Dear design office,

We build spraying and lifting kits and sell them to field contractors. Until now we have bought in the aircraft that carry them. We want our own: a battery-powered heavy-lift multirotor drone, 100 a year.

It must carry 7.5 kg and stay under 25 kg at take-off, where stricter rules begin. Our hangers are 30 mm across. They close round two parallel 12 mm rails at 155 mm centres and need 140 mm of free rail. Payloads are up to 180 mm wide and hang up to 350 mm below the rails. They need 12 V at 4 A.

We already own six-cell 16 Ah packs, 195 x 80 x 70 mm and 2 kg each. On these we want 12 minutes of loaded hover with a fifth of the charge left. Crews must be able to change packs without tools.

It flies from a truck bed, so the spinning rotors must stay within a 2 m circle. For the van, arms and legs must come off by hand, and no piece may be longer than 750 mm. An arm must not fit where it would turn the wrong way.

If one motor or its drive fails, the aircraft must still land under control. A hard landing on one skid, at twice the take-off weight, must not bend anything. It works on days up to 35 °C and in drizzle. The crew must be able to cut all motors both at the aircraft and from the ground.

We can pay 12,000 euros each without packs, and 10,000 euros for all tooling together. Yours is a machining and sheet shop without composite lay-up, so please plan around that.

Regards,
Purchasing, spraying and lifting equipment

## Design

## What the brief fixes

The budget is 12.5 kg ready to fly plus 7.5 kg of payload: 20 kg, or 196 N. I design for 93 N from each arm, 372 N in all, which is 1.9 times the weight.

A hard landing puts 2 x 196 N on one skid. Its two legs take 196 N each.

## Eight rotors inside a 2 m circle

| Layout, equal disc area | Result |
|---|---|
| Four large rotors | Blades of 660 x √2 = 933 mm: too long for the van. One failure ends the flight |
| Eight rotors side by side | Circle of at least 660 / sin 22.5° + 660 = 2,385 mm: too wide |
| Four arms, a rotor above and below each | 1,080 + 660 = 1,740 mm: fits |

I take the third and accept that the lower rotors work in the upper ones' wash. The rotor axis stands 540 mm out. The lid's corner lies at 191 mm, so the 330 mm blades pass it by 19 mm.

If one rotor stops, its partner can still give about 46.5 N. The opposite arm is turned down to match, and the other two must give at least 51.5 N each to make 196 N again.

## Motors and packs

A loaded hover takes an estimated 0.85 N m a rotor at 2,650 rpm. The motors are rated at 1.0 N m and peak at 1.6 N m. At 0.064 N m/A that is 13 A, 16 A and 25 A, so the controllers are limited to 25 A.

Hover should draw about 52 A at 44.4 V. Two packs in series give 16 Ah x 0.8 / 52 A = 14.8 min. A single pack would stay under 9 min, even with its 2 kg saved.

## Arms that come off by hand

Folding arms would keep their wires joined. But the roots are only 276 mm apart along a side and each arm is 345 mm from root to rotor, so two level arms would fold onto each other. I choose plug-in arms.

- **Bending:** a 27 mm spigot, 18.5 mm long, carries it. At the joint it is 93 N x 0.303 m = 28 N m. The section under the O-ring groove sees about 42 MPa, raised by the groove's notch and varying with the rotors' thrust, so the couplings are 7075-T6. Their fatigue life is still to be worked out.
- **Closing:** an M45 x 1 collar only draws the spigot home. A sprung pin holds it in one of 18 notches.
- **Right place:** two key pins stand 11 mm proud and meet the plug before the thread and contacts do. Their angles differ between the two hands of arm.
- **Tube:** a bought 28 x 32 mm octagonal carbon tube with a 1.5 mm wall. At its drilled section in the root block it sees a nominal 93 x 380 x 16 / 17,000 = 33 MPa. The hole's edge sees several times that, to be checked against the tube maker's data.

The controllers are 23 mm high and the motor mount's room at most 20 mm, so they sit in the body. The price is six phase wires through every coupling.

## Two plates and the legs

Each root is held in a 35 mm high block between two plates. The plates take the arm's moment as a push and a pull of 93 x 380 / 37 = 955 N. Carbon plates would be lighter, but we can't laminate; 2 mm aluminium can be laser-cut here. The upper plate should buckle at nearly five times full thrust, an estimate still to be tested.

The legs splay 22.5° and are clamped by cam levers. In the hard landing:

- the 25 x 22 mm leg tube sees 196 x 146 / 614 = 47 MPa;
- the post above it sees 196 x 178 / 392 = 89 MPa;
- the leg socket stays under 140 MPa at its cross slit, even if the tube inside helps nothing.

## Pieces and how we make them

Injection-moulded shells would use up the tooling money, so the shells are vacuum-formed with 1° and 1.5° of draft. At 100 a year most metal parts need only jigs.

| Pieces | Material | Process |
|---|---|---|
| Main and bottom plates, battery tray, avionics deck, leg pads | aluminium 6061-T6 | laser-cut, anodised |
| Arm blocks, motor mounts and covers, posts, leg sockets, levers, rail clamps | aluminium 6061-T6 | milled |
| Coupling sockets and plugs | aluminium 7075-T6 | turned, then milled |
| Collars, hub plates | aluminium 6061-T6 | turned |
| Stays across the tubes | aluminium 6061-T6 | sawn from bar, tapped |
| Lever pins | stainless steel 303 | turned |
| Lid, tub | ABS | vacuum-formed, routed |
| Hatch | ABS | laser-cut |
| Runners, skid tees | PA12 | powder printed |
| Arm grommets, skid caps | EPDM rubber | pressed in two-part moulds |
| Hatch pad, air baffle; grip pads | foam; EPDM rubber | cut from sheet |
| Power board | FR4 | etched, soldered, coated |

Tubes, propellers, motors, controllers, connectors, fans, their filters and radios are bought.

## Power, wires and air

The packs feed a solid-state main switch, then a board with a fused outlet for each controller. A button on the belly opens the switch, and so does a separate output of the control radio. A 12 V, 6 A regulator feeds fans, video and payload. The first two take about 1.2 A, which leaves 4.8 A.

The phase wires have 60 mm of slack in the arm tube, so a motor connector can be drawn out and unplugged by hand.

Two 40 mm fans draw air up through foam filters under the belly. A foam baffle and the hatch pad close the tub, so most of the air has to pass the packs, rise through the controllers' fins and leave by slots at the lid's rear. I expect the controllers to settle about 31 K above the outside air, before what the filters and the sealing coat cost.

## Building and servicing it

1. Fit runners, fans with their filters, leg sockets and posts to the tub and bottom plate.
2. Build the two main plates round the arm roots, and lower this centre onto the posts.
3. Put the controllers in through windows in the upper plate. They come out the same way with only the lid off.
4. Bond the arms on the bench, then draw in their wires.
5. Fit legs, rails, arms, propellers and lid.

For a pack change the crew undoes four thumb screws, unplugs the packs and slides out the tray.

## Check against the brief

| Target | Verdict |
|---|---|
| 7.5 kg payload | Met by calculation: thrust is 1.8 times the weight, even at 20.7 kg |
| Under 25 kg | Met: 20 kg budgeted, about 20.7 kg when the groups are added up |
| Rails and hangers | Rails met: 12 mm at 155 mm, 160 mm free. A 30 mm hanger clears the belly by only 0.6 mm, which a thick spot in the formed floor could use up: to be tested, with deeper rail clamps if it touches |
| Payload 180 x 350 mm | Met: 394 mm from rail to ground, about 215 mm between the aerials |
| 12 V, 4 A | Met: 4.8 A left |
| 12 min hover | 14.8 min calculated at 20 kg, about 14 min at 20.7 kg; to be tested |
| Packs without tools | Met: thumb screws, plugs, a finger latch and hook-and-loop straps |
| 2 m circle | Met: 1,740 mm |
| 750 mm pieces, off by hand | Met: the longest is an arm with its blades in line, 660 mm |
| No arm turning the wrong way | Met by the key pins: 128° apart on one hand of arm, 52° on the other |
| One motor lost | Enough thrust by calculation; control to be tested |
| Motors cut at the aircraft and from the ground | From the ground met, at the aircraft missed: the belly button and the radio's own output both open the main switch. The button lies between the rotors, so while they turn the radio is the safe way. A second stop must stand on a plug-in rod that runs out sideways, midway between two arms, and ends outside the rotors' 1,740 mm circle. From the body that is 720 mm before plug and button, so the rod must come in two parts for the van. Still to be worked out: how plug and joint hold in the rotors' wash, and a circuit in which a loose plug can't stop the motors in flight and a broken wire shows before take-off |
| Hard landing | Leg, socket and post hold by calculation: at 20.7 kg the metal stays under 145 MPa and yields at about 275 MPa, and the leg tube sees 49 MPa where carbon tube bears several hundred; skid tubes, which stand on their end caps, and bonded tees to be tested |
| 35 °C | Controllers at about 66 °C by estimate, without droplet filter and sealing coat; to be tested with both, and with the foam clogged |
| Drizzle | To be tested: the lid overlaps the tub but has no seal |
| Price and tooling | Not shown. Formed shells, sheet plates and bought tubes serve it, but all pieces and work must be costed against 12,000 euros, and the forming and rubber moulds and jigs against 10,000 euros, before release |

Weak spots, none of them accepted yet:

- Adding up the groups gives about 13.2 kg ready to fly, over my 12.5 kg budget, mainly because of the aluminium plates. Take-off would then be 20.7 kg. Either the aircraft must lose 0.7 kg, or the budget must be raised and every sum redone at that weight.
- The belly fans can draw in spray drift, which could short the 44 V board and start a fire. So each intake has a foam filter, whose grille snaps off for washing. The board is sealed with silicone lacquer, its sockets and terminal faces masked; terminals, lugs and nuts are brushed over once they are tight. The controllers are bought coated. Filter and coat cost cooling, so they belong in the 35 °C test. Foam clogged with drift costs more, and all eight controllers could overheat together: the test must be run with clogged foam too, and the manual must have the crew wash the foam after each day's spraying. How much drift gets past wet foam is to be tested with spray.
- The packs are in series, so losing one ends the flight. Single cells are watched only on the charger, so a need is missed: a monitor must read every cell in flight and order a landing before one gives out. The battery plugs' three signal pins are all in use. It has to be worked out how the cell taps of both packs reach the monitor at each pack change, with one pack standing on the other's voltage, and at which cell voltage it orders the landing. A sudden break still drops the aircraft, so the manual must keep everyone out from under it and clear of its path. Whether that is enough for the contractors has to be asked of the buyer.
- After a motor failure its partner, run at its full 46.5 N, would have nothing left to steer with. At 20.7 kg the two neighbouring arms must give at least 55 N each and can give 93 N. So the flight controller must be set to take 68 N from each of them and 34 N each from the partner and the opposite arm: 204 N for a weight of 203 N. That is still about 1.2 N m a rotor, over the rated 1.0 N m, so the pilot must land at once.

## Blades, drift and a falling aircraft

The second stop and the cell monitor aren't in the model that follows. Each guards someone from harm, so both hold up its release, and so do the couplings' fatigue life, the check of the arm tubes' drilled holes, the spray test of filters and coat and the 35 °C test with clogged foam.

design.py (build123d, millimetres) builds the pieces and their assembly, and ends with product, the parts list, where each made piece names the folder of its shop programs. Its other words: bodies: what moves as one, the first standing still; joins: how the copies of a body hold; joints: a tree, each at 0 in the pose drawn; holds_by: the pair that keeps a setting, or hand, or load; stops: copies that meet at the end of a range; cables: drawn only; order: each copy with the way it comes from, and how far; show: about six seconds of the product at work; carries: the load of its use; yearly: how many are made in a year; spec: the ratings, loads, sizes and flows of such a product; drives: what moves each axis; tools: tool points with their payload; balances: it walks, flies, swims or balances. Part 1 of 3:

FILE: design.py
"""Coaxial eight-rotor heavy-lift drone: four plug-in arms, four clamped legs on two skids, two batteries in a formed shell."""

import functools
import math

from build123d import *


# ---- Layout. The nose points to -y; left and right are the aircraft's own. Along an arm u runs outward and v across.
ROTOR_U = 540
ARM_Z = 536
ARM_ANGLES = {"front right": 225, "front left": 315, "rear left": 45, "rear right": 135}
BLADE_ANGLES = [(-42, -44), (43, 47), (-39, -42), (49, 47)]  # upper and lower propeller of each arm, at rest
BELLY_Z = 416
M3_CLEAR, M4_CLEAR, M5_CLEAR, M6_CLEAR = 3.4, 4.5, 5.5, 6.4
M3_WASHER = (3.2, 7, 0.5)
CLINCH_HOLE, CLINCH_SHANK, CLINCH_BODY = 4.2, 0.9, (6.3, 1.5)  # self-clinching nut M3
GLUE_GAP = 0.1
LEAD_IN = 0.5

# ---- Lid
LID_Z, LID_DRAFT, LID_CORNER, LID_EDGE = 518, 1.5, 8, 2
LID_WALL, LID_WEB = 1.6, 1.2  # the web fills the top edge from inside
LID_PLAN = [(81, -165), (116, -154), (150, -120), (150, 120), (116, 154)]  # one half, at the skirt's edge
DECK_Z = 571
ROOF_SEAMS = (0, 7, 10, 14, 19)  # pull points, counted from the side, at which one face of the top ends
STEP_RUN, STEP_BLEND = 4, 3  # width of the ramp at each band's edge, and of its blends
FIN_X, FIN = 124, [(-12, 0), (-9, 0), (-3.5, 1), (3.5, 1), (9, 0), (12, 0), (20, 0)]  # across the fin, part of its height
# y, deck's rise | middle band: crown, half width, edge height, step | cheek: half width, edge height, step | flank's half width, fin's height
LID_ROWS = [
    (-168, 0, 14.5, 49, 9, 4, 63, 4, 3, 100, 0.3),
    (-150, 0, 23, 56, 16, 3.5, 72, 8.5, 4, 108, 0.3),
    (-129, 0, 28.4, 58, 20, 3, 81, 11.5, 3, 108, 0.3),
    (-102, 0, 28.9, 58, 21, 2.5, 83, 12.5, 2.5, 108, 0.3),
    (-68, 0, 25.5, 54, 19.5, 1.5, 80, 11, 2.5, 107, 0.3),
    (-30, 1, 17.5, 40, 15, 1.5, 75, 7.5, 3, 100, 0.5),
    (10, 3.2, 10.5, 28, 9.5, 1.5, 72, 5, 3.5, 92, 2.5),
    *((y, rise, 7.5, 25, 7, 1.5, 72, 4.5, 4, 90, fin) for y, rise, fin in ((50, 5.5, 5.6), (85, 7.4, 8), (116, 8.8, 9.4), (140, 9.5, 10.1), (158, 10, 10.5))),
]
LID_SCREW_Y, LID_SCREW_Z = 45, 527
NOTCH_FLARE, NOTCH_GRIP = 1.5, 9  # an arm's notch widens downward from this height over the arm's axis, so the lid lifts off
EXHAUST, EXHAUST_Z, EXHAUST_GRID = (60, 4), 550, (68, 8, 3, 3)  # air slots in the rear skirt

# ---- Tub and battery hatch
TUB_DRAFT, TUB_CORNER, TUB_EDGE = 1, 8, 5
TUB_WALL, TUB_FLOOR = 2, 2.4
FLOOR_Z = BELLY_Z + TUB_FLOOR
TUB_PLAN = [(114.5, -151), (147, -118.5), (147, 118.5), (114.5, 151)]  # one half, at the rim
TUB_NOSE = -161.5
OPENING, OPENING_R, OPENING_Z = (182, 88), 6, 465.5
TRAY_SLOT = (193, 10)  # along the opening's foot, for the battery tray
TRAY_SLOT_Y = (OPENING[1] - TRAY_SLOT[1]) / 2
FLOOR_PLAY, FLOOR_R = 1, 2  # windows in the floor, through which legs and rails reach the bottom plate
INTAKE_SPOKE = 3  # between the four air slots under a fan's blades
HATCH, HATCH_R, HATCH_T, GASKET_T, GASKET_FOOT = (220, 96), 8, 2, 2, 12
HATCH_SCREWS = [(x, y) for x in (-101, 101) for y in (-22, 22)]
BAFFLE_T, BAFFLE_LAP, BAFFLE_SQUEEZE, BAFFLE_NOTCH = 5, 6, 1, 10  # foam ring between the lower plate's rim and the tub
WELL_D, WELL_L, WELL_FLANGE, WELL_T = 8, 11, 11, 1.4

# ---- Arms: octagons as width, height, cut corner, corner radius
TUBE = (28, 32, 6, 4)
TUBE_WALL = 1.5
SEAT = (TUBE[0] + 2 * GLUE_GAP, TUBE[1] + 2 * GLUE_GAP, 6.05, TUBE[3] + GLUE_GAP)
SLEEVE = (31, 35, 6.9, 2)
GROMMET, GROMMET_U, GROMMET_T = (33, 37, 7.5, 4), 185, 10
GROMMET_SQUEEZE = 0.25  # a side, between lid and tub
TUBE_STAY, NECK_STAY = (6.5, TUBE[1] - 2 * TUBE_WALL - GLUE_GAP, 4, 9), (5, TUBE[0] - 2 * TUBE_WALL - GLUE_GAP, 3, 7)  # diameter, length, thread, its depth
BLOCK, BLOCK_U = (48, 35, 36), 142  # width, height, length
BLOCK_BOLTS, BLOCK_STAY = [(v, along) for v in (-19, 19) for along in (7, 29)], 18
SOCKET_U = GROMMET_U + GROMMET_T
SOCKET_SLEEVE, SOCKET_L, SOCKET_DEPTH, SOCKET_BOLT = 32, 42, 21, 15
THREAD_D, THREAD_PITCH = 45, 1
SPIGOT_D, SPIGOT_L, SPIGOT_PLAY = 27, 18.5, 0.04  # the spigot carries the arm's bending, the collar only draws it home
SPIGOT_ROOM = SPIGOT_L + LEAD_IN
INSERT_D, INSERT_L, INSERT_FLAT, INSERT_R, INSERT_PLAY, WIRE_BORE = 21, 8, 1.3, 4, 0.03, 18  # both inserts are clocked by their flats
INSERT_NOSE, INSERT_TAIL, CONTACT_D, CONTACT_L = 20.4, 3, 3.5, 6.5
INSERT_Z = INSERT_L - SPIGOT_L  # the pin insert's face: its pins end inside the spigot
INSERT_SCREW_Z, INSERT_SCREW_L = INSERT_Z + 2, 4
ORING_BORE, ORING_CORD, GROOVE_D, GROOVE_W, GROOVE_Z = 24, 1.5, 24.6, 2.1, -4.5
KEY_D, KEY_L, KEY_R, KEY_DEPTH, KEY_PLAY = 3, 18, 16.3, 7, 0.1  # the keys meet the plug before the thread and the contacts do
KEY_HOLE = KEY_L - KEY_DEPTH + 1
KEY_ANGLES = {"A": (64, -64), "B": (64, 116)}  # by the arm's hand, A with the upper rotor anticlockwise: neither fits the other, or upside down
HANDS = "ABAB"
PLUG_U = SOCKET_U + SOCKET_L
FLANGE_D, FLANGE_T = 43.7, 3
PLUG_L, PLUG_DEPTH, PLUG_BOLT = 41, 27, 25
COLLAR_D, COLLAR_L, COLLAR_LIP, COLLAR_BORE, COLLAR_RELIEF = 48, 16, 3, 39, (45.2, 3)
COLLAR_U = PLUG_U + FLANGE_T + COLLAR_LIP - COLLAR_L
COLLAR_RAMP = 1  # inside the lip: it presses the catch in as the collar is slid home
KNURL_DEPTH = 0.2  # a fine knurl all over the collar's rim
RATCHET, RATCHET_R, RATCHET_W, RATCHET_DEPTH = 18, 20.2, 3, 1.3  # notches in the lip's face, in which the catch stands
RATCHET_SLOPE, RATCHET_RUN, RATCHET_START = 35, 4.5, -1  # a notch's ramp, which the catch climbs as the collar is tightened
CATCH_D, CATCH_SEAT, CATCH_BODY, CATCH_PIN, CATCH_STROKE, CATCH_LAP = 6, 5, 8.5, 4, 1.5, 1
CATCH_Z = FLANGE_T + COLLAR_LIP + CATCH_PIN / 2 - CATCH_LAP
CATCH_BORE, KEY_BORE = CATCH_D - 0.03, KEY_D - 0.02  # press fits
CONTACTS = [(v, z) for v in (-5, 5) for z in (5, 0, -5)]  # upper motor's three phases, then the lower's

# ---- Motor mount, about the rotor axis
MOUNT_PLAN = [(35, 8), (30, 21), (10, 28), (-18, 28), (-39, SLEEVE[0] / 2), (-42, SLEEVE[0] / 2)]
MOUNT_HALF, MOUNT_CORNER, MOUNT_BLEND, MOUNT_EDGE, COVER_T = 8.5, 3, 6.5, 0.8, 2.5
MOUNT_SPLIT = COVER_T - MOUNT_HALF
NECK_START, NECK_END, NECK_DEPTH, NECK_BOLT = -42, -80, 30, -72
NECK_BORE, NECK_BORE_END = 14, -34  # the loom goes through with its connectors on
PAD_D, PAD_Z, PAD_T = 50, 14, 4
ROOM_D, ROOM_Z, NEST, NEST_R, CHANNEL_W = 50, 6, 35, 5, 14
COVER_PLAY, COVER_SPIGOT = 0.1, 5
COVER_SCREWS, COVER_SCREW_Z = (-5, 5), 1
LEAD_X, LEAD_SLOT, LEAD_BUSH_WALL = -14.5, (13, 6), 1
PHASE_PLUG, PHASE_PLUG_X = (11.9, 5.2, 14), -37.5  # a motor's connector, mated; it passes the leads' slot
CONNECTOR_PAD = (10, 8, 2)  # foam between the two connectors, squeezed to 1.6 by the cover
SLACK_U, SLACK_RUN, SLACK_RISE, SLACK_WAVES = 302, 24, 21, 6  # the loom lies in the arm tube in half waves of this length and height
ARM_TUBE_U = PLUG_U + PLUG_L - PLUG_DEPTH
ARM_TUBE_L = ROTOR_U + NECK_END + NECK_DEPTH - ARM_TUBE_U
ROOT_TUBE_L = SOCKET_U + SOCKET_DEPTH - BLOCK_U

# ---- Motor (8108 outrunner) and propeller (26 x 8.5 inch)
MOTOR_D, MOTOR_H, MOTOR_RIM, MOTOR_PCD, MOTOR_FOOT = 88, 27, (8, 22), 36, (44, 5)
LEAD_NOTCH = (11, 12.6)  # in the foot, for the leads: width, and the radius where it starts
STATOR_D, STATOR_BORE, STACK, SLOTS, MAGNETS = 81, 58, (11, 19), 36, 42
BEARING, BEARING_Z = (12, 21, 5), (2, 16)  # 6801 bearings
ADAPTER_D, ADAPTER_H, PILOT_D, PROP_PCD = 26, 8, 4, 13
PROP_SEAT = MOTOR_H + ADAPTER_H
HUB_D, HUB_T, HUB_PLATE_D, HUB_PLATE_T = 30, 6, 23, 2
# radius, chord, blade angle, thickness, leading edge ahead of the axis and above the hub's middle
BLADE = [(9, 22, 0, 5, 11, 0), (28, 27, 9, 5.5, 13, 2), (48, 38, 20, 5.5, 16, 4), (70, 56, 22, 5.5, 21, 5), (98, 65, 19, 5.5, 24, 6),
         (140, 64, 14, 5, 25, 6), (190, 56, 10, 4, 23, 5), (240, 46, 8, 3, 19, 4), (285, 35, 7, 2.4, 14, 3), (315, 25, 6, 1.8, 8, 3), (330, 12, 6, 1.2, 0, 2)]

# ---- Landing gear
SPLAY, LEG_Y, LEG_TOP_X = 22.5, 62, 130
LEG_D, LEG_WALL, SKID_D, SKID_WALL, SKID_L = 25, 1.5, 16, 1, 600
CAP_D, CAP_L, CAP_END, CAP_GROOVES, CAP_GROOVE = 28, 38, 4, (11, 20, 29), 1.5
SKID_Z = CAP_D / 2
LEG_PAD = (42, 24, 3)  # between leg socket and bottom plate, so that no plastic is clamped
LEG_REACH = (FLOOR_Z - LEG_PAD[2] - SKID_Z) / math.cos(math.radians(SPLAY))
SKID_X = LEG_TOP_X + LEG_REACH * math.sin(math.radians(SPLAY))
FOOT_H, FOOT_DEPTH, FOOT_SLEEVE, FOOT_BAND = 54, 38, (28, 12), (31, 26)  # leg socket; sleeve and band as diameter, height from the mouth
FOOT_HEEL, FOOT_GUSSET, FOOT_WINDOW, FOOT_BLEND = -37, 35, (-13, 49, 10), 5.2  # the gusset's slope in degrees
FOOT_TAP = 9.5
FOOT_CLEAR, FOOT_SQUARE = 30, 41  # the band's outline, and the round of the outer side, reach up to here
EAR_X, EAR_W, SLIT_W, SLIT_SAW, SLIT_AT = -29, 14, 1.5, 50, (-35, 17)
CROSS_SLIT_Z, CROSS_SLIT_X = 25.5, -2  # it frees both jaws of the band from the head
CLAMP_X, CLAMP_Z, CLAMP_ROD = -22.5, 19, 30
NUT_SEAT, NUT_SEAT_X, NUT_SEAT_DEPTH = (19, 7.1), -26.5, 0.8
LEG_PLAY = 0.05
CAM_R, CAM_THROW, CAM_PAST = 6, 0.8, 10  # the cam shuts CAM_PAST degrees past centre
SADDLE_D, SADDLE_BORE, SADDLE_H, SADDLE_T, SADDLE_R = 12, 4.3, 2.8, 1.2, 8  # SADDLE_T is left under its groove
CAM_Y = -(EAR_W / 2 + SADDLE_T + CAM_R + CAM_THROW * math.cos(math.radians(CAM_PAST)))
LEVER_W, LEVER_T, LEVER_TIP, LEVER_TIP_R, LEVER_SLOT, LEVER_PIN = 12, 3.5, 18, 6, 4.5, 8
PADDLE_W, PADDLE_FLARE = 15, (8, 28)  # the paddle widens between these distances from the pivot
LEVER_PLAY, LEVER_FLOOR, LEVER_GAP, LEVER_OPEN = 0.06, 2.6, 0.2, 180
TEE_ROWS = [(28, 29, 29), (19, 29.5, 31), (10, 29, 35), (2, 24, 38), (-6, 12, 34)]  # height over the skid's axis, width, length
TEE_BARREL, TEE_BLEND, TEE_BEAD = (20, 48), 1, (31.5, 2.5)  # the bead runs round the mouth
TEE_SEAT, TEE_GAP = 9.5, 0.15
LEG_L = LEG_REACH - FOOT_H + FOOT_DEPTH - TEE_SEAT

# ---- Frame
PLATE_T = 2
LOWER_Z, UPPER_Z = ARM_Z - BLOCK[1] / 2 - PLATE_T, ARM_Z + BLOCK[1] / 2
BASE_Z, SHELF_Z, TOP_Z = FLOOR_Z + PLATE_T, LOWER_Z + PLATE_T, UPPER_Z + PLATE_T  # the three plates' top faces
MAIN_PLAN, BOTTOM_PLAN, PLATE_CORNER = (140, 143, 29), (139, 144, 32), 6  # half width, half length, cut corner
POST_X, POST, POST_FOOT, POST_BLEND, POST_TAP = 118, (14, 12), (LEG_PAD[0], 7), 3, 13  # the column's section; the foot's length and height
POST_L = LOWER_Z - BASE_Z
POSTS = [(side * POST_X, side * y) for side in (1, -1) for y in (-LEG_Y, LEG_Y)]
POST_HOLES = (-15, 15)
FOOT_SCREWS = [(x + along, y) for x, y in POSTS for along in POST_HOLES]
SPACER_D = 12
RAIL_D, RAIL_BORE, RAIL_L, RAIL_X, RAIL_CLAMP_Y = 12, 9, 180, 77.5, 86  # 12 mm payload rails at 155 mm centres
RAIL_CLAMP, RAIL_DROP, RAIL_SCREW_X, RAIL_SLIT, RAIL_PLAY = (32, 26, 12), 18, 11.5, 1.2, 0.05  # hangers up to 30 across clear the belly
RAIL_LIP = 1.5  # at each clamp's outer end: the rail can't slide out. Unscrewed from below, a clamp comes off the rail's end and lets closed hangers on
RAIL_CLAMPS = [(side * RAIL_X, y) for side in (1, -1) for y in (-RAIL_CLAMP_Y, RAIL_CLAMP_Y)]
RAIL_SCREWS = [(x + across, y) for x, y in RAIL_CLAMPS for across in (-RAIL_SCREW_X, RAIL_SCREW_X)]
TRAY, TRAY_Y, TRAY_GAP, TRAY_PLAY, TRAY_PULL = (186, 250), 24, 5, 0.3, (70, 16, 125)  # a drawer; the finger slot's width, length and place
TRAY_Z, TRAY_FRONT, TRAY_TRAVEL = BASE_Z + TRAY_GAP, TRAY_Y - TRAY[1] / 2, 175
RUNNER_X, RUNNER_Y, RUNNER_H = (88.5, 96), (TRAY_FRONT - 4, 146.5), 13
RUNNER_WALL, RUNNER_GROOVE = TRAY[0] / 2 + TRAY_PLAY, PLATE_T + 2 * TRAY_PLAY
MOUTH_L, MOUTH_FLARE, MOUTH_WALL = 14, 4.2, 4  # the groove opens to the sill and to the slot's sides
EAR, RUNNER_SCREW_X, RUNNER_SCREW_YS, NUT_ROOM = (10, 4), 105, (-82, 0, 82, 139), (7.5, 2.8)
RUNNER_SCREWS = [(side * RUNNER_SCREW_X, y) for side in (1, -1) for y in RUNNER_SCREW_YS]
LATCH_Y, LATCH_ROOT, LATCH_T, LATCH_Z, LATCH_TAB, LATCH_GAP = 92, 134, 3, (1, 11), (12, 26), 0.6
TOOTH_BITE, TOOTH_LAND, TOOTH_L, TOOTH_Z, NOTCH_SLOPE = 2.5, 3, 8, (3.6, 9), 35
BATTERY, BATTERY_X, GRIP_T = (80, 195, 70), 44, 1
BATTERY_Z = TRAY_Z + PLATE_T + GRIP_T
STRAP_W, STRAP_T, STRAP_Y = 20, 1.5, 48

# ---- Electrics
BOARD, BOARD_T, BOARD_CORNER, BOARD_GAP, BOARD_HOLE = 104, 2, 5, 8, 62  # the board's sides face the arms
BOARD_Z = SHELF_Z + BOARD_GAP
BOARD_TOP = BOARD_Z + BOARD_T
STANDOFF = (5.5, 6, 6, 0.75)  # across flats, stud, tapped depth, undercut
BOARD_SCREWS = [(BOARD_HOLE * x, BOARD_HOLE * y) for x, y in ((1, 0), (0, 1), (-1, 0), (0, -1))]
TERMINALS = [(side * 10, -2) for side in (1, -1)]  # plus, minus: press-fit brass blocks with an M6 stud, so no laminate is clamped
TERMINAL, TERMINAL_STUD, TERMINAL_PIN, TERMINAL_HOLE = (13, 13, 8), 11, (1.13, 1.13, 3.5), 1.475  # a pin is 1.6 across its corners, which bite into the hole's plating
TERMINAL_PINS = [tuple(spot.position)[:2] for spot in GridLocations(2.54, 2.54, 5, 5)]
LUG_PALM, LUG_BARREL, LUG_END, LUG_RISE = (12, 2), (7.5, 11), 24, TERMINAL[2]
XT, XT_PLUG, XT_PITCH, XT_U, XT_PIN, XT_HOLE = (15.5, 8.2, 8), 16, 7.2, BOARD / 2 - 7, (4.2, 3), 4.5  # XT60 upright socket
SIGNAL, XA_PITCH, XA_DEPTH, XA_HEIGHT = (8, 10, 4.8), 2.5, 6.4, 10  # JST PH to the controllers; JST XA, which latches, for all else
LINK_Y, SENSE_Y, CORNER_X, FEED_Y, PACK_Y = -17, -52, 52, -5, 5.5  # the XA connectors: throttles, measured values, and on each side a regulator's feed and a pack's sense lead
ESC, ESC_U, ESC_V, ESC_HOLES = (44, 26, 23), 80, 14, [(-18.5, -9.5), (18.5, 9.5)]  # it stands on its fins, and is screwed down from above
ESC_MID, ESC_FINS, ESC_FIN, ESC_BOSS = ESC_U + ESC[0] / 2, 12, (0.8, 12), 6
ESC_SOCKET, ESC_SOCKET_DEPTH = -12, 5  # the phase socket in its top, from the middle
ESC_AIR, ESC_WINDOW = (14, 24, 2), (52, 60, 5)  # the lower plate's air slot under its fins; the upper plate's window over a pair
INLET, INLET_AT, INLET_DROP, INLET_FLANGE, INLET_EAR, INLET_PITCH, INLET_PLUG = (26, 13, 22), (22, 126), 6.5, (14, 30, 5), 11, 12, 26
SWITCH, SWITCH_Y, SWITCH_HOLES = (60, 28, 20), 90, (-22, 22)
REGULATOR, REGULATOR_X, REGULATOR_Y, REGULATOR_HOLES = (42, 26, 12), 101, 15, (-15, 15)
REGULATORS = [(REGULATOR_X, REGULATOR_Y), (REGULATOR_X, -REGULATOR_Y), (-REGULATOR_X, 0)]  # avionics ahead of the main switch, avionics behind it, payload
DAMPER, DAMPER_GRID, AVIONICS_Y, DECK, DECK_WAIST = (8, 12, 7), (76, 36), -74, (86, 46), (16, 26, 6)  # the front controllers lift out past the waist
DECK_HEIGHT = TOP_Z + DAMPER[1]
AUTOPILOT, AUTOPILOT_HOLES = (62, 40, 13), (-22, 22)
GNSS, GNSS_Y, GNSS_RISE, GNSS_HOLES = (50, 14), -123, 20, [(-15, -9), (15, -9), (0, 17)]
RADIO, RADIO_AT, RADIO_HOLES, RADIO_STUB = (30, 50, 11), (18, 109), (-18, 18), (10, 7, 30)  # the stub aerial's place, diameter and length
AERIAL, AERIAL_AT, AERIAL_GRIP, COAX_X = (9, 7, 85), (112, 129), 5, 70  # root, tip, length; they hang under the belly's rear corners, behind the legs
SMA_D, SMA_PITCH, SMA_L, SMA_HEX, SMA_TAIL, SMA_HOLE = 6.35, 0.706, 13, (8, 2), (4, 9), 6.5  # SMA bulkhead jack, 1/4-36
SMA_ROOM = 13  # in the tub's floor, for the jack's nut and its socket spanner, so that no plastic is clamped
FAN, FAN_T, FAN_FLANGE, FAN_BORE, FAN_HUB, FAN_STRUT, FAN_PITCH, FAN_HOLE, FAN_BLADES = 40, 20, 3.5, 37.4, 22, 2.5, 32, 3.5, 7  # standard 40 x 20 fan
FANS, FAN_LEAD_HOLE = [(side * 26, -123) for side in (1, -1)], (0, -112)
FILTER, FILTER_R, FILTER_T, FILTER_BAR = 42, 4, 6, 1.5  # foam against spray drift, under each intake; the fan's screws hold it
FAN_SCREWS = [(x + k * FAN_PITCH / 2, y + k * FAN_PITCH / 2) for x, y in FANS for k in (-1, 1)]
BELLY_PORT, PORT_D, LEAD_HOLE = (120, 28), 12.2, 8  # arming button on +x, payload socket on -x
PACK_WIRE, MAIN_WIRE, PLUG_NOSE, PLUG_GRIP = 6, 8, 7, 0.04
EYELET_BORE, EYELET_D, EYELET_LIP, BUSH = 6, 10, 1, (13.2, 17, 8)  # the bush's bore, flange and length

BOTTOM = (Align.CENTER, Align.CENTER, Align.MIN)
TOP = (Align.CENTER, Align.CENTER, Align.MAX)


def facing(point, direction):
    """A place whose z points along direction."""
    return Plane(origin=point, z_dir=direction).location


def turned(profile):
    """The half section of a round piece from (radius, z) corners."""
    with BuildSketch(Plane.XZ) as section:
        Polygon(*profile, align=None)
    return section.sketch


def octagon(size, plane=Plane.XY, inset=0.0):
    width, height, cut, radius = size
    with BuildSketch(plane) as section:
        Rectangle(width - 2 * inset, height - 2 * inset)
        chamfer(section.vertices(), cut - inset * (2 - math.sqrt(2)))
        fillet(section.vertices(), radius - inset)
    return section.sketch


def both_sides(half):
    return half + [(-x, y) for x, y in reversed(half)]


def on_arms(spots):
    """Plan places of (u, v) spots on all four arms."""
    return [tuple(Vector(u, v).rotate(Axis.Z, angle))[:2] for angle in ARM_ANGLES.values() for u, v in spots]


def across_arm(u):
    """A place on an arm's axis: z runs outward, y is up."""
    return Plane(origin=(u, 0, 0), x_dir=(0, 1, 0), z_dir=(1, 0, 0)).location


ARMS = [Pos(0, 0, ARM_Z) * Rot(0, 0, angle) for angle in ARM_ANGLES.values()]
TUB_REAR = Pos(0, TUB_PLAN[-1][1] - (ARM_Z - OPENING_Z) * math.tan(math.radians(TUB_DRAFT)), OPENING_Z) * Rot(-90 - TUB_DRAFT, 0, 0)
LID_SIDE = LID_PLAN[2][0] - (LID_SCREW_Z - LID_Z) * math.tan(math.radians(LID_DRAFT))
TUB_SIDE = TUB_PLAN[1][0] - (ARM_Z - LID_SCREW_Z) * math.tan(math.radians(TUB_DRAFT))
LID_SCREWS = [Rot(0, 0, turn) * Pos(LID_SIDE, y, LID_SCREW_Z) * Rot(0, 90 - LID_DRAFT, 0) for turn in (0, 180) for y in (-LID_SCREW_Y, LID_SCREW_Y)]
LID_NUTS = [Rot(0, 0, turn) * Pos(TUB_SIDE, y, LID_SCREW_Z) * Rot(0, 90 - LID_DRAFT, 0) for turn in (0, 180) for y in (-LID_SCREW_Y, LID_SCREW_Y)]
HATCH_NUTS = [TUB_REAR * Pos(x, y) for x, y in HATCH_SCREWS]
PORTS = [(side * BELLY_PORT[0], BELLY_PORT[1]) for side in (1, -1)]
AERIALS, COAX_HOLES = ([(side * x, AERIAL_AT[1]) for side in (1, -1)] for x in (AERIAL_AT[0], COAX_X))  # control, video
UPPER_EYELETS, LOWER_EYELETS = [PORTS[1], *COAX_HOLES], [*PORTS, *COAX_HOLES, FAN_LEAD_HOLE]
BELLY_HOLES = [(M3_CLEAR, RUNNER_SCREWS + FAN_SCREWS), (PORT_D, PORTS)]
TUB_HOLES = [*BELLY_HOLES, (SMA_ROOM, AERIALS)]


# ---------------------------------------------------------------- Shell
def roof_line(row):
    """The pull points of one cross section of the lid's top: crown, cheeks, flanks and fins."""
    y, rise, crown, band, band_h, band_step, cheek, cheek_h, cheek_step, flank, fin = row
    half = [(band * t, crown + (band_h - crown) * t * t) for t in (0.2, 0.6, 1 - STEP_BLEND / band, 1)]
    for x0, z0, x1, z1 in ((band + STEP_RUN, band_h - band_step, cheek, cheek_h), (cheek + STEP_RUN, cheek_h - cheek_step, flank, 0)):
        blend = STEP_BLEND / (x1 - x0)
        half += [(x0 + (x1 - x0) * t, z0 + (z1 - z0) * t * (2 + t) / 3) for t in (0, blend, 0.5, 1 - blend, 1)]
    half += [(FIN_X + x, z * fin) for x, z in FIN] + [(160, -0.5)]
    return [Vector(x, y, DECK_Z + rise + z) for x, z in both_sides(half[::-1])]


def roof_section(k, wall):
    """The k-th cross section of the lid's top, wall below its outer face."""
    line, fore, aft = (roof_line(LID_ROWS[min(max(n, 0), len(LID_ROWS) - 1)]) for n in (k, k - 1, k + 1))
    depth = [wall * math.hypot(1, (b - a).Z / (b - a).Y) for a, b in zip(fore, aft)]
    down = [Vector((a - b).Z, 0, -(a - b).X).normalized() for a, b in zip(line, line[1:])]
    line = [p + (m + n) * (t / (1 + m.dot(n))) for p, t, m, n in zip(line, depth, [down[0], *down], [*down, down[-1]])]
    seams = [line[0], *((a + b) / 2 for a, b in zip(line[1:-2], line[2:-1])), line[-1]]
    cuts = sorted(n for cut in ROOF_SEAMS for n in (cut, len(seams) - 1 - cut))
    top = [Edge.make_bspline([seams[a], *line[a + 1:b + 1], seams[b]], [0, 0, *range(b - a + 1), b - a, b - a], 2) for a, b in zip(cuts, cuts[1:])]
    feet = [Vector(p.X, p.Y, LID_Z - 40) for p in (line[-1], line[0])]
    return Face(Wire([*top, *Wire.make_polygon([line[-1], *feet, line[0]], close=False).edges()]))


@functools.cache
def lid_body(wall=0.0, below=0.0):
    """The lid as a solid, or with wall the room under it, reaching below its edge."""
    with BuildPart() as body:
        with BuildSketch(Plane.XY.offset(LID_Z - below)) as plan:
            Polygon(*both_sides(LID_PLAN), align=None)
            if wall or below:
                offset(amount=below * math.tan(math.radians(LID_DRAFT)) - wall, kind=Kind.INTERSECTION)
            fillet(plan.vertices(), LID_CORNER - wall + below * math.tan(math.radians(LID_DRAFT)))
        extrude(amount=90 + below, taper=LID_DRAFT)
        loft([roof_section(k, wall) for k in range(len(LID_ROWS))], mode=Mode.INTERSECT)
        sides = body.faces().filter_by(GeomType.BSPLINE, reverse=True)
        brim = sides.edges().filter_by(lambda edge: min(end.Z for end in edge.vertices()) > LID_Z + 1)
        if wall:
            chamfer(brim, LID_WEB)
        else:
            fillet(brim, LID_EDGE)
    return body.part


def arm_notch(way):
    """The opening that a grommet needs in a wall that it enters from above (way 1) or below (way -1)."""
    width, height, cut, radius = GROMMET
    with BuildSketch() as notch:
        with Locations((0, way * height / 2)):
            add(octagon((width, 2 * height, cut, radius)))
        if way < 0:
            flare = NOTCH_FLARE * (NOTCH_GRIP + height) / (NOTCH_GRIP + ARM_Z - LID_Z)
            Polygon(*both_sides([(width / 2 + flare, -height), (width / 2, NOTCH_GRIP)]), align=None)
    return [(arm * across_arm(GROMMET_U - 5)) * notch.sketch for arm in ARMS]


EXHAUSTS = [tuple(spot.position)[:2] for spot in GridLocations(*EXHAUST_GRID)]


def make_lid():
    with BuildPart() as lid:
        add(lid_body())
        add(lid_body(LID_WALL, 1), mode=Mode.SUBTRACT)
        for notch in arm_notch(-1):
            extrude(notch, amount=20, mode=Mode.SUBTRACT)
        with Locations(*LID_SCREWS):
            Cylinder(M4_CLEAR / 2, 8, mode=Mode.SUBTRACT)
        with BuildSketch(Plane.XZ.shift_origin((0, 0, EXHAUST_Z)).offset(-LID_PLAN[-1][1])):
            with Locations(*EXHAUSTS):
                SlotOverall(*EXHAUST)
        extrude(amount=5, mode=Mode.SUBTRACT)
    return lid.part


def tub_plan(wall, above):
    """The tub's outline, wall inside its outer face, at a height above its rim."""
    grow = above * math.tan(math.radians(TUB_DRAFT)) - wall
    with BuildSketch() as plan:
        with BuildLine():
            sides = Polyline(*both_sides(TUB_PLAN))
            ThreePointArc(sides @ 1, (0, TUB_NOSE), sides @ 0)
        make_face()
        if grow:
            offset(amount=grow, kind=Kind.INTERSECTION)
        fillet(plan.vertices(), TUB_CORNER + grow)
    return plan.sketch


@functools.cache
def tub_body(wall=0.0, above=0.0):
    """The tub as a solid, or with wall the room in it, reaching above its rim."""
    with BuildPart() as body:
        with BuildSketch(Plane.XY.offset(ARM_Z + above)):
            add(tub_plan(wall, above))
        extrude(amount=ARM_Z + above - (FLOOR_Z if wall else BELLY_Z), dir=(0, 0, -1), taper=TUB_DRAFT)
        fillet(body.edges().group_by(Axis.Z)[0], TUB_EDGE - wall)
    return body.part


def intake():
    with BuildSketch() as slots:
        Circle(FAN_BORE / 2)
        Circle(FAN_HUB / 2, mode=Mode.SUBTRACT)
        with PolarLocations(0, 2, 0, 180):
            Rectangle(FAN, INTAKE_SPOKE, mode=Mode.SUBTRACT)
        fillet(slots.vertices(), FLOOR_R)
    return slots.sketch


def floor_windows():
    with BuildSketch(Plane.XY.offset(BELLY_Z)) as windows:
        for (width, length), spots in ((LEG_PAD[:2], POSTS), (RAIL_CLAMP[::2], RAIL_CLAMPS)):
            with Locations(*spots):
                RectangleRounded(width + 2 * FLOOR_PLAY, length + 2 * FLOOR_PLAY, FLOOR_R)
        with Locations(*FANS):
            add(intake())
    return windows.sketch


def make_tub():
    with BuildPart() as tub:
        add(tub_body())
        add(tub_body(TUB_WALL, 1), mode=Mode.SUBTRACT)
        for notch in arm_notch(1):
            extrude(notch, amount=20, mode=Mode.SUBTRACT)
        with BuildSketch(Plane(TUB_REAR)):  # battery opening
            RectangleRounded(*OPENING, OPENING_R)
            with Locations((0, TRAY_SLOT_Y)):
                SlotOverall(*TRAY_SLOT)
        extrude(amount=4, dir=(0, 1, 0), both=True, mode=Mode.SUBTRACT)
        with Locations(*LID_NUTS, *HATCH_NUTS):
            Cylinder(WELL_D / 2, 8, mode=Mode.SUBTRACT)
        with BuildSketch(Plane.XY.offset(BELLY_Z)):
            for diameter, spots in TUB_HOLES:
                with Locations(*spots):
                    Circle(diameter / 2)
        extrude(amount=TUB_FLOOR + 1, mode=Mode.SUBTRACT)
        extrude(floor_windows(), amount=TUB_FLOOR + 1, mode=Mode.SUBTRACT)
    return tub.part


def make_hatch():
    with BuildPart() as hatch:
        with BuildSketch():
            RectangleRounded(*HATCH, HATCH_R)
            with Locations(*HATCH_SCREWS):
                Circle(M4_CLEAR / 2, mode=Mode.SUBTRACT)
        extrude(amount=HATCH_T)
    return hatch.part


def make_hatch_pad():  # foam frame that keeps the cooling air in; its lower strip steadies the tray
    with BuildPart() as pad:
        with BuildSketch():
            RectangleRounded(*HATCH, HATCH_R)
            RectangleRounded(OPENING[0], HATCH[1] - 2 * GASKET_FOOT, OPENING_R, mode=Mode.SUBTRACT)
            with Locations(*HATCH_SCREWS):
                Circle(WELL_FLANGE / 2 + 0.5, mode=Mode.SUBTRACT)
        extrude(amount=GASKET_T)
    return pad.part


def make_arm_grommet():
    with BuildPart() as grommet:
        extrude(octagon(GROMMET, inset=-GROMMET_SQUEEZE), amount=GROMMET_T)
        extrude(octagon(TUBE), amount=GROMMET_T, mode=Mode.SUBTRACT)
    return grommet.part


# ---------------------------------------------------------------- Arms
def make_arm_tube(length, holes):
    """Octagonal carbon tube, bought cut and drilled. holes: (place along it, axis, diameter)."""
    with BuildPart() as tube:
        extrude(octagon(TUBE), amount=length)
        extrude(octagon(TUBE, inset=TUBE_WALL), amount=length, mode=Mode.SUBTRACT)
        for along, axis, diameter in holes:
            with Locations(facing((0, 0, along), axis)):
                Cylinder(diameter / 2, 50, mode=Mode.SUBTRACT)
    return tube.part


def make_stay(diameter, length, thread_d, depth):
    """Pillar glued across a tube: its two screws clamp the walls against it, and can't crush the tube."""
    with BuildPart() as stay:
        Cylinder(diameter / 2, length)
        chamfer(stay.edges().filter_by(GeomType.CIRCLE), 0.3)
        with Locations(*[facing((0, 0, end * length / 2), (0, 0, end)) for end in (1, -1)]):
            Cylinder(thread_d / 2, depth, align=TOP, mode=Mode.SUBTRACT)
    return stay.part


def block_outline():
    with BuildSketch() as outline:
        RectangleRounded(*BLOCK[:2], 1)
    return outline.sketch


def make_arm_block():
    _, height, length = BLOCK
    with BuildPart() as block:
        extrude(block_outline(), amount=length)
        extrude(octagon(SEAT), amount=length, mode=Mode.SUBTRACT)
        chamfer(block.faces().sort_by(Axis.Z)[-1].inner_wires()[0].edges(), LEAD_IN)
        with Locations(*[facing((v, 0, along), (0, 1, 0)) for v, along in [*BLOCK_BOLTS, (0, BLOCK_STAY)]]):
            Cylinder(M4_CLEAR / 2, height, mode=Mode.SUBTRACT)
    return block.part


def dee(diameter, z=0.0, inset=0.0):
    """A circle with a flat toward +x: the outline of a contact insert or its seat."""
    with BuildSketch(Plane.XY.offset(z)) as outline:
        Circle(diameter / 2 - inset)
        with Locations((diameter / 2 - INSERT_FLAT - inset, 0)):
            Rectangle(diameter, diameter, align=(Align.MIN, Align.CENTER), mode=Mode.SUBTRACT)
        fillet(outline.vertices().group_by(Axis.X)[-1], INSERT_R - inset)
    return outline.sketch


def key_spots(hand):
    return [tuple(Vector(KEY_R, 0).rotate(Axis.Z, angle))[:2] for angle in KEY_ANGLES[hand]]


def make_coupling_socket(hand):
    nose, bore, floor = THREAD_D / 2, SPIGOT_D / 2, SOCKET_L - SPIGOT_ROOM
    with BuildPart() as socket:
        extrude(octagon(SLEEVE), amount=SOCKET_SLEEVE)
        revolve(turned([(0, SOCKET_SLEEVE), (nose, SOCKET_SLEEVE), (nose, SOCKET_L - 0.8), (nose - 0.8, SOCKET_L), (0, SOCKET_L)]), Axis.Z)
        extrude(octagon(SEAT), amount=SOCKET_DEPTH, mode=Mode.SUBTRACT)
        chamfer(socket.faces().sort_by(Axis.Z)[0].inner_wires()[0].edges(), LEAD_IN)
        revolve(turned([(0, floor), (bore, floor), (bore, SOCKET_L - 1), (bore + 0.4, SOCKET_L), (0, SOCKET_L)]), Axis.Z, mode=Mode.SUBTRACT)
        extrude(dee(WIRE_BORE), amount=floor, mode=Mode.SUBTRACT)
        with Locations(*[(x, y, SOCKET_L) for x, y in key_spots(hand)]):
            Cylinder(KEY_BORE / 2, KEY_DEPTH + 1, align=TOP, mode=Mode.SUBTRACT)
        with Locations(facing((0, 0, SOCKET_BOLT), (0, 1, 0))):
            Cylinder(M4_CLEAR / 2, SLEEVE[1], mode=Mode.SUBTRACT)
    return socket.part


def make_coupling_plug(hand):
    spigot = (SPIGOT_D - SPIGOT_PLAY) / 2
    with BuildPart() as plug:
        extrude(octagon(SLEEVE, Plane.XY.offset(FLANGE_T)), amount=PLUG_L - FLANGE_T)
        revolve(turned([(0, -SPIGOT_L), (spigot - LEAD_IN, -SPIGOT_L), (spigot, LEAD_IN - SPIGOT_L), (spigot, 0), (FLANGE_D / 2, 0), (FLANGE_D / 2, FLANGE_T), (0, FLANGE_T)]), Axis.Z)
        with BuildSketch(Plane.XZ):
            with Locations((GROOVE_D / 2, GROOVE_Z)):
                Rectangle(2, GROOVE_W, align=(Align.MIN, Align.CENTER))
        revolve(axis=Axis.Z, mode=Mode.SUBTRACT)
        extrude(octagon(SEAT, Plane.XY.offset(PLUG_L - PLUG_DEPTH)), amount=PLUG_DEPTH, mode=Mode.SUBTRACT)
        extrude(dee(INSERT_D, -SPIGOT_L), amount=SPIGOT_L + INSERT_Z + INSERT_L, mode=Mode.SUBTRACT)
        for end in (0, -1):
            chamfer(plug.faces().sort_by(Axis.Z)[end].inner_wires()[0].edges(), LEAD_IN)
        Hole(WIRE_BORE / 2)
        with Locations(*key_spots(hand)):
            Cylinder((KEY_D + KEY_PLAY) / 2, KEY_HOLE, align=BOTTOM, mode=Mode.SUBTRACT)
        with Locations(facing((0, 0, INSERT_SCREW_Z), (1, 0, 0))):
            Cylinder(1.5, SPIGOT_D, align=BOTTOM, mode=Mode.SUBTRACT)
        with Locations(facing((0, 0, PLUG_BOLT), (0, 1, 0))):
            Cylinder(M4_CLEAR / 2, SLEEVE[1], mode=Mode.SUBTRACT)
        with Locations(facing((0, 0, CATCH_Z), (-1, 0, 0))):
            Cylinder(CATCH_BORE / 2, SLEEVE[0] / 2, align=BOTTOM, mode=Mode.SUBTRACT)
    return plug.part


# The middle line of one notch of the collar: out along its square flank, back in along its ramp
RATCHET_PATH = [(COLLAR_BORE / 2 - RATCHET_W / 2, 0), (RATCHET_R, 0),
                (RATCHET_R - RATCHET_RUN * math.sin(math.radians(RATCHET_SLOPE)), RATCHET_RUN * math.cos(math.radians(RATCHET_SLOPE)))]


def make_collar():
    outer, thread, lip, relief = COLLAR_D / 2, THREAD_D / 2, COLLAR_L - COLLAR_LIP, COLLAR_RELIEF[0] / 2
    with BuildPart() as collar:
        revolve(turned([(thread + 0.2, 0), (outer - 0.3, 0), (outer, 0.3), (outer, COLLAR_L - 0.8), (outer - 0.8, COLLAR_L), (COLLAR_BORE / 2, COLLAR_L),
                        (COLLAR_BORE / 2, lip + COLLAR_RAMP), (COLLAR_BORE / 2 + COLLAR_RAMP, lip), (relief, lip), (relief, lip - COLLAR_RELIEF[1]), (thread, lip - COLLAR_RELIEF[1]), (thread, 0.2)]), Axis.Z)
        with BuildSketch(Plane.XY.offset(COLLAR_L)):
            with PolarLocations(0, RATCHET, RATCHET_START):
                for start, end in zip(RATCHET_PATH, RATCHET_PATH[1:]):
                    SlotCenterPoint((Vector(start) + Vector(end)) / 2, end, RATCHET_W)
        extrude(amount=-RATCHET_DEPTH, mode=Mode.SUBTRACT)
    return collar.part


def make_collar_catch():  # body and sprung pin are drawn as one
    """Sprung pin that clicks into the collar's notches as this is tightened, and keeps it from turning back until a finger presses it in."""
    with BuildPart() as catch:
        with Locations((0, 0, -CATCH_SEAT)):
            Cylinder(CATCH_D / 2, CATCH_BODY, align=BOTTOM)
            Cylinder(CATCH_PIN / 2, CATCH_BODY + CATCH_STROKE, align=BOTTOM)
        fillet(catch.edges().sort_by(Axis.Z)[-1], 0.3)
    return catch.part


def make_socket_insert():
    """Six sockets for the motor phases. It stands on the coupling's web, z = 0, and reaches into the spigot."""
    with BuildPart() as insert:
        extrude(dee(INSERT_NOSE), amount=INSERT_L)
        extrude(dee(WIRE_BORE, inset=INSERT_PLAY), amount=-INSERT_TAIL)
        with Locations(*[(x, y, INSERT_L) for x, y in CONTACTS]):
            Cylinder(CONTACT_D / 2, CONTACT_L + 0.5, align=TOP, mode=Mode.SUBTRACT)
    return insert.part


def make_pin_insert():
    with BuildPart() as insert:
        extrude(dee(INSERT_D, inset=INSERT_PLAY), amount=INSERT_L)
        with Locations(*CONTACTS):
            Cylinder(CONTACT_D / 2, CONTACT_L, align=TOP)
    return insert.part


def make_phase_connector():  # plug and socket as one
    with BuildPart() as connector:
        with BuildSketch():
            SlotOverall(*PHASE_PLUG[:2])
        extrude(amount=PHASE_PLUG[2])
    return connector.part


def make_connector_pad():
    with BuildPart() as pad:
        Box(*CONNECTOR_PAD)
    return pad.part


def mount_plan(z):
    with BuildSketch(Plane.XY.offset(z)) as plan:
        Polygon(*[(u, -v) for u, v in reversed(MOUNT_PLAN)], *MOUNT_PLAN, align=None)
        fillet(plan.vertices().group_by(Axis.X)[1], MOUNT_BLEND)
        fillet(plan.vertices().filter_by_position(Axis.X, MOUNT_PLAN[3][0], MOUNT_PLAN[0][0]), MOUNT_CORNER)
    return plan.sketch


def motor_holes(z):
    """Four M4 on the motor's 36 mm circle, and the slot for its leads."""
    with BuildSketch(Plane.XY.offset(z)) as holes:
        with PolarLocations(MOTOR_PCD / 2, 4, 45):
            Circle(M4_CLEAR / 2)
        with Locations((LEAD_X, 0)):
            SlotOverall(*LEAD_SLOT, rotation=90)
    return holes.sketch


SIDE_SCREWS = [facing((u, side * MOUNT_PLAN[2][1], COVER_SCREW_Z), (0, side, 0)) for side in (1, -1) for u in COVER_SCREWS]


def make_motor_mount():
    with BuildPart() as mount:
        extrude(mount_plan(MOUNT_SPLIT), amount=MOUNT_HALF - MOUNT_SPLIT)
        chamfer(mount.edges().group_by(Axis.Z)[-1].sort_by(Axis.X)[1:], MOUNT_EDGE)
        with Locations((0, 0, MOUNT_HALF)):
            Cylinder(PAD_D / 2, PAD_Z - MOUNT_HALF, align=BOTTOM)
        extrude(octagon(SLEEVE, Plane(across_arm(NECK_END))), amount=NECK_START - NECK_END)
        extrude(octagon(SEAT, Plane(across_arm(NECK_END))), amount=NECK_DEPTH, mode=Mode.SUBTRACT)
        chamfer(mount.faces().sort_by(Axis.X)[0].inner_wires()[0].edges(), LEAD_IN)
        with BuildSketch(Plane.XY.offset(MOUNT_SPLIT)):  # room for the cover's spigot and the leads
            Circle(ROOM_D / 2)
            SlotOverall(-NECK_START - 1, CHANNEL_W, align=(Align.MAX, Align.CENTER))
        extrude(amount=ROOM_Z - MOUNT_SPLIT, mode=Mode.SUBTRACT)
        with BuildSketch(Plane.XY.offset(ROOM_Z)):
            RectangleRounded(NEST, NEST, NEST_R)
        extrude(amount=PAD_Z - PAD_T - ROOM_Z, mode=Mode.SUBTRACT)
        extrude(motor_holes(PAD_Z - PAD_T), amount=PAD_T, mode=Mode.SUBTRACT)
        with Locations(across_arm(NECK_END)):
            Cylinder(NECK_BORE / 2, NECK_BORE_END - NECK_END, align=BOTTOM, mode=Mode.SUBTRACT)
        with Locations(facing((NECK_BOLT, 0, 0), (0, 1, 0))):
            Cylinder(M3_CLEAR / 2, SLEEVE[0], mode=Mode.SUBTRACT)
        with Locations(*SIDE_SCREWS):
            CounterSinkHole(M3_CLEAR / 2, 3.36, depth=6, counter_sink_angle=90)
    return mount.part

def make_mount_cover():
    with BuildPart() as cover:
        extrude(mount_plan(-MOUNT_HALF), amount=COVER_T)
        chamfer(cover.edges().group_by(Axis.Z)[0], MOUNT_EDGE)
        with Locations((0, 0, -PAD_Z)):
            Cylinder(PAD_D / 2, PAD_Z - MOUNT_HALF, align=BOTTOM)
        with Locations((0, 0, MOUNT_SPLIT)):  # spigot
            Cylinder((ROOM_D - COVER_PLAY) / 2, COVER_SPIGOT - MOUNT_SPLIT, align=BOTTOM)
        chamfer(cover.edges().sort_by(Axis.Z)[-1], LEAD_IN)
        with BuildSketch(Plane.XY.offset(PAD_T - PAD_Z)):
            RectangleRounded(NEST, NEST, NEST_R)
        extrude(amount=PAD_Z + COVER_SPIGOT, mode=Mode.SUBTRACT)
        with Locations((0, 0, MOUNT_SPLIT)):
            Box(ROOM_D / 2, CHANNEL_W, PAD_Z, align=(Align.MAX, Align.CENTER, Align.MIN), mode=Mode.SUBTRACT)
        extrude(motor_holes(-PAD_Z), amount=PAD_T, mode=Mode.SUBTRACT)
        with Locations(*SIDE_SCREWS):
            Cylinder(1.5, 12, align=TOP, mode=Mode.SUBTRACT)
    return cover.part


# ---------------------------------------------------------------- Motors and propellers
def make_motor_base():
    foot, tube = MOTOR_FOOT[0] / 2, BEARING[1] / 2 + 2
    with BuildPart() as base:
        revolve(turned([(foot - 1, 1.5), (STATOR_D / 2, 6), (STATOR_D / 2, 7.5), (foot - 1, 4.5)]), Axis.Z)  # spoked guard under the coils
        with BuildSketch():
            Circle(STATOR_D / 2 - 1.2)
            with PolarLocations(STATOR_D / 4, 6, 30):
                Rectangle(STATOR_D / 2, 4.5, mode=Mode.SUBTRACT)
        extrude(amount=10, mode=Mode.SUBTRACT)
        Cylinder(foot, MOTOR_FOOT[1], align=BOTTOM)
        with Locations((-LEAD_NOTCH[1], 0)):
            Box(foot, LEAD_NOTCH[0], STACK[0], align=(Align.MAX, Align.CENTER, Align.MIN), mode=Mode.SUBTRACT)
        Cylinder(tube, BEARING_Z[1] + BEARING[2], align=BOTTOM)
        with BuildSketch(Plane.XY.offset(STACK[0])):  # stator carrier
            Circle(STATOR_BORE / 2)
            Circle(STATOR_BORE / 2 - 2, mode=Mode.SUBTRACT)
            with PolarLocations(STATOR_BORE / 4, 6, 30):
                Rectangle(STATOR_BORE / 2 - 2, 3)
        extrude(amount=STACK[1] - STACK[0])
        Cylinder(BEARING[1] / 2, MOTOR_H, align=BOTTOM, mode=Mode.SUBTRACT)
        with PolarLocations(MOTOR_PCD / 2, 4, 45):
            Cylinder(2, MOTOR_FOOT[1], align=BOTTOM, mode=Mode.SUBTRACT)
    return base.part


def make_motor_stator():
    with BuildPart() as stator:
        with BuildSketch(Plane.XY.offset(STACK[0])):
            Circle(STATOR_BORE / 2 + 2.5)
            with PolarLocations(STATOR_D / 2 - 5, SLOTS):
                Rectangle(10, 3)
            Circle(STATOR_BORE / 2, mode=Mode.SUBTRACT)
        extrude(amount=STACK[1] - STACK[0])
        with BuildSketch(*[Rot(0, 0, 360 * k / SLOTS) * Plane.YZ.offset(STATOR_BORE / 2 + 3).location for k in range(SLOTS)]):
            with Locations((0, sum(STACK) / 2)):
                SlotOverall(13.4, 5.2, rotation=90)  # a coil on each tooth
        extrude(amount=7.5)
    return stator.part


def make_motor_bell():
    rim, ring = MOTOR_D / 2, STATOR_D / 2 + 1.5
    with BuildPart() as bell:
        revolve(turned([(ADAPTER_D / 2, MOTOR_H - 2.5), (ring - 2, MOTOR_RIM[1] + 0.2), (ring, MOTOR_RIM[1] - 2), (rim, MOTOR_RIM[1] - 2), (rim, MOTOR_RIM[1]), (rim - 3, MOTOR_RIM[1] + 2), (ADAPTER_D / 2, MOTOR_H)]), Axis.Z)
        with BuildSketch():  # five spokes are left
            Circle(rim)
            Circle(ADAPTER_D / 2 + 3, mode=Mode.SUBTRACT)
            with PolarLocations(rim / 2, 5, 18):
                Rectangle(rim + 2, 8, mode=Mode.SUBTRACT)
        extrude(amount=MOTOR_H, mode=Mode.SUBTRACT)
        with BuildSketch(Plane.XY.offset(MOTOR_RIM[0])):
            Circle(rim)
            Circle(ring, mode=Mode.SUBTRACT)
        extrude(amount=MOTOR_RIM[1] - MOTOR_RIM[0])
        with Locations((0, 0, sum(STACK) / 2)):
            with PolarLocations(ring - 0.4, MAGNETS):
                Box(1.4, 5, STACK[1] - STACK[0] + 1)
        revolve(turned([(0, 0.5), (7, 0.5), (7, BEARING_Z[0]), (BEARING[0] / 2 - 0.02, BEARING_Z[0]), (BEARING[0] / 2 - 0.02, BEARING_Z[1] + BEARING[2]), (7, BEARING_Z[1] + BEARING[2]),
                        (7, MOTOR_H - 3), (ADAPTER_D / 2, MOTOR_H - 3), (ADAPTER_D / 2, PROP_SEAT), (PILOT_D / 2 - 0.02, PROP_SEAT), (PILOT_D / 2 - 0.02, PROP_SEAT + 4), (0, PROP_SEAT + 4)]), Axis.Z)  # retainer, shaft, propeller seat, pilot
        with Locations((0, 0, MOTOR_H + 1)):
            with PolarLocations(ADAPTER_D / 2 + 1, 4, 45):
                Cylinder(3.5, ADAPTER_H, align=BOTTOM, mode=Mode.SUBTRACT)
        with Locations((0, 0, PROP_SEAT)):
            with PolarLocations(PROP_PCD / 2, 4):
                Cylinder(1.5, ADAPTER_H, align=TOP, mode=Mode.SUBTRACT)
    return bell.part


def make_motor_bearing():
    with BuildPart() as bearing:
        Cylinder(BEARING[1] / 2, BEARING[2], align=BOTTOM)
        Cylinder(BEARING[0] / 2, BEARING[2], align=BOTTOM, mode=Mode.SUBTRACT)
    return bearing.part


def blade_section(radius, chord, angle, thick, ahead, above):
    """A cambered aerofoil across the blade; the leading edge points to +y."""
    place = Pos(radius, ahead, above) * Rot(angle, 0, 0)
    camber = 0.04 * chord * min(angle / 10, 1) if radius < 100 else 0.04 * chord
    shape = [(0.03, 0.24), (0.12, 0.42), (0.32, 0.5), (0.6, 0.4), (0.85, 0.2)]
    upper, lower = ([(0, -chord * t, 4 * camber * t * (1 - t) + side * thick * h) for t, h in shape] for side in (1, -1))
    tail = [(0, -chord, 0.25), (0, -chord, -0.25)]
    skin = Edge.make_spline([Vector(p) for p in (tail[0], *upper[::-1], (0, 0, 0), *lower, tail[1])], parameters=[0, 0.15, 0.4, 0.68, 0.88, 0.98, 1.04, 1.1, 1.2, 1.4, 1.68, 1.93, 2.08])
    return place * Face(Wire([skin, Edge.make_line(*tail[::-1])]))


@functools.cache
def make_propeller_ccw():
    with BuildPart() as propeller:
        blade = loft([blade_section(*row) for row in BLADE])
        add(blade.rotate(Axis.Z, 180))
        Cylinder(HUB_D / 2, HUB_T)
        Cylinder(PILOT_D / 2, 2 * HUB_T, mode=Mode.SUBTRACT)
        with PolarLocations(PROP_PCD / 2, 4):
            Cylinder(1.6, 2 * HUB_T, mode=Mode.SUBTRACT)
    return propeller.part


def make_propeller_cw():
    return mirror(make_propeller_ccw(), Plane.XZ)


def make_hub_plate():
    with BuildPart() as plate:
        Cylinder(HUB_PLATE_D / 2, HUB_PLATE_T, align=BOTTOM)
        chamfer(plate.edges().sort_by(Axis.Z)[-1], 0.8)
        with PolarLocations(PROP_PCD / 2, 4):
            Hole(M3_CLEAR / 2)
    return plate.part


# ---------------------------------------------------------------- Landing gear
def foot_top(x):
    """Height of the leg socket's slanted top face."""
    return FOOT_H - x * math.tan(math.radians(SPLAY))


FOOT_TAPS = [Pos(0, 0, FOOT_H) * Rot(0, SPLAY, 0) * Pos(POST_X + x - LEG_TOP_X, 0) for x in POST_HOLES]


def foot_side():
    """The leg socket seen from ahead: tube, slanted top, heel and ear."""
    band, slope = FOOT_BAND[0] / 2, math.radians(FOOT_GUSSET)
    apex = FOOT_BLEND / math.tan(slope / 2) - FOOT_BLEND - band
    with BuildSketch(Plane.XZ) as side:
        Polygon((band, 0), (band, foot_top(band)), (FOOT_HEEL, foot_top(FOOT_HEEL)), (FOOT_HEEL, FOOT_BAND[1] + (apex - FOOT_HEEL) * math.tan(slope)),
                (apex, FOOT_BAND[1]), (EAR_X, FOOT_BAND[1]), (EAR_X, 0), align=None)
        fillet(side.vertices().filter_by_position(Axis.X, -band, 0), FOOT_BLEND)
    return side.sketch


def foot_band():
    """The clamp's band with its two ears, seen along the leg."""
    with BuildSketch() as band:
        Circle(FOOT_BAND[0] / 2)
        Rectangle(-EAR_X, EAR_W, align=(Align.MAX, Align.CENTER))
        fillet(band.vertices().filter_by_position(Axis.X, EAR_X + 1, 0), FOOT_BLEND)
    return band.sketch


def nut_seat():
    """The slot that locks the clamp's nut; with the lever open the nut lifts out of it and is set by sixths of a turn."""
    with BuildSketch(Plane.XZ.offset(-EAR_W / 2)) as seat:
        with Locations((NUT_SEAT_X, CLAMP_Z)):
            SlotOverall(*NUT_SEAT)
    return seat.sketch


def make_leg_socket():
    band = FOOT_BAND[0] / 2
    with BuildPart() as socket:
        extrude(foot_side(), amount=band, both=True)
        with BuildSketch():
            Rectangle(90, 40)
            add(foot_band(), mode=Mode.SUBTRACT)
        extrude(amount=FOOT_CLEAR, mode=Mode.SUBTRACT)
        with BuildSketch():
            Rectangle(band, 2 * band, align=(Align.MIN, Align.CENTER))
            Circle(band, mode=Mode.SUBTRACT)
        extrude(amount=FOOT_SQUARE, mode=Mode.SUBTRACT)
        with BuildSketch():
            Rectangle(90, 40)
            Circle(FOOT_SLEEVE[0] / 2, mode=Mode.SUBTRACT)
        extrude(amount=FOOT_SLEEVE[1], mode=Mode.SUBTRACT)
        bore = (LEG_D + LEG_PLAY) / 2
        revolve(turned([(0, 0), (bore + LEAD_IN, 0), (bore, LEAD_IN), (bore, FOOT_DEPTH), (0, FOOT_DEPTH)]), Axis.Z, mode=Mode.SUBTRACT)
        with BuildSketch(Plane.XZ):  # the slit runs out in the saw's arc
            with Locations((SLIT_AT[0], SLIT_AT[1] - SLIT_SAW / 2)):
                SlotCenterToCenter(SLIT_SAW, SLIT_SAW, rotation=90)
        extrude(amount=SLIT_W / 2, both=True, mode=Mode.SUBTRACT)
        with Locations((CROSS_SLIT_X, 0, CROSS_SLIT_Z)):
            Box(-FOOT_HEEL, 2 * band, SLIT_W, align=(Align.MAX, Align.CENTER, Align.MIN), mode=Mode.SUBTRACT)
        with BuildSketch(Plane.XZ):
            with Locations((CLAMP_X, CLAMP_Z)):
                Circle(M4_CLEAR / 2)
            with Locations(FOOT_WINDOW[:2]):
                Circle(FOOT_WINDOW[2] / 2)
        extrude(amount=band, both=True, mode=Mode.SUBTRACT)
        extrude(nut_seat(), amount=NUT_SEAT_DEPTH, mode=Mode.SUBTRACT)
        with Locations(*FOOT_TAPS):
            Cylinder(2.5, FOOT_TAP, align=TOP, mode=Mode.SUBTRACT)
    return socket.part


# The saddle lies toward +y and the lever opens clockwise: the lift first rises for CAM_PAST degrees, so the rod's pull keeps the lever on its stop
CAM_CENTRE = (-CAM_THROW * math.sin(math.radians(CAM_PAST)), CAM_THROW * math.cos(math.radians(CAM_PAST)))


def lever_plan():
    """Cam and paddle about the pivot; the paddle wraps round the socket's band."""
    x, y, inner = -CLAMP_X, -CAM_Y, FOOT_BAND[0] / 2 + LEVER_GAP
    with BuildSketch() as plan:
        with BuildLine():
            back = ThreePointArc((CAM_CENTRE[0], CAM_CENTRE[1] - CAM_R + 0.5), (x, y - inner - LEVER_T), (x + LEVER_TIP, y - 13.5))
            tip = Line(back @ 1, (x + LEVER_TIP, y - 10.5))
            belly = ThreePointArc(tip @ 1, (x, y - inner), (3, 0))
            Line(belly @ 1, back @ 0)
        make_face()
        with Locations(CAM_CENTRE):
            Circle(CAM_R)
        fillet(plan.vertices().filter_by_position(Axis.X, 1, 10), 3.5)
    return plan.sketch


def make_leg_lever():
    tip = LEVER_TIP - CLAMP_X
    with BuildPart() as lever:
        extrude(lever_plan(), amount=PADDLE_W / 2, both=True)
        with BuildSketch(Plane.XZ) as face:
            edge = [(-2 * CAM_R, LEVER_W / 2), (PADDLE_FLARE[0], LEVER_W / 2), (PADDLE_FLARE[1], PADDLE_W / 2), (tip, PADDLE_W / 2)]
            Polygon(*[(x, -z) for x, z in edge], *reversed(edge), align=None)
            fillet(face.vertices().group_by(Axis.X)[-1], LEVER_TIP_R)
        extrude(amount=20, both=True, mode=Mode.INTERSECT)
        Hole(LEVER_PIN / 2)
        with Locations((LEVER_FLOOR, 0)):
            Box(20, 20, LEVER_SLOT, align=(Align.MAX, Align.CENTER, Align.CENTER), mode=Mode.SUBTRACT)
    return lever.part


def make_lever_pin():
    with BuildPart() as pin:
        Cylinder((LEVER_PIN - LEVER_PLAY) / 2, LEVER_W)
        chamfer(pin.edges().filter_by(GeomType.CIRCLE), LEAD_IN)
        Cylinder(2, LEVER_PIN, rotation=(90, 0, 0), mode=Mode.SUBTRACT)
    return pin.part


def make_saddle():
    """Grooved washer that spreads the cam's force; bonded to the ear, it squares the lever up as this shuts."""
    with BuildPart() as saddle:
        Cylinder(SADDLE_D / 2, SADDLE_H, align=BOTTOM)
        Hole(SADDLE_BORE / 2)
        with Locations((0, 0, SADDLE_T + SADDLE_R)):
            Cylinder(SADDLE_R, 2 * SADDLE_D, rotation=(90, 0, 0), mode=Mode.SUBTRACT)
    return saddle.part
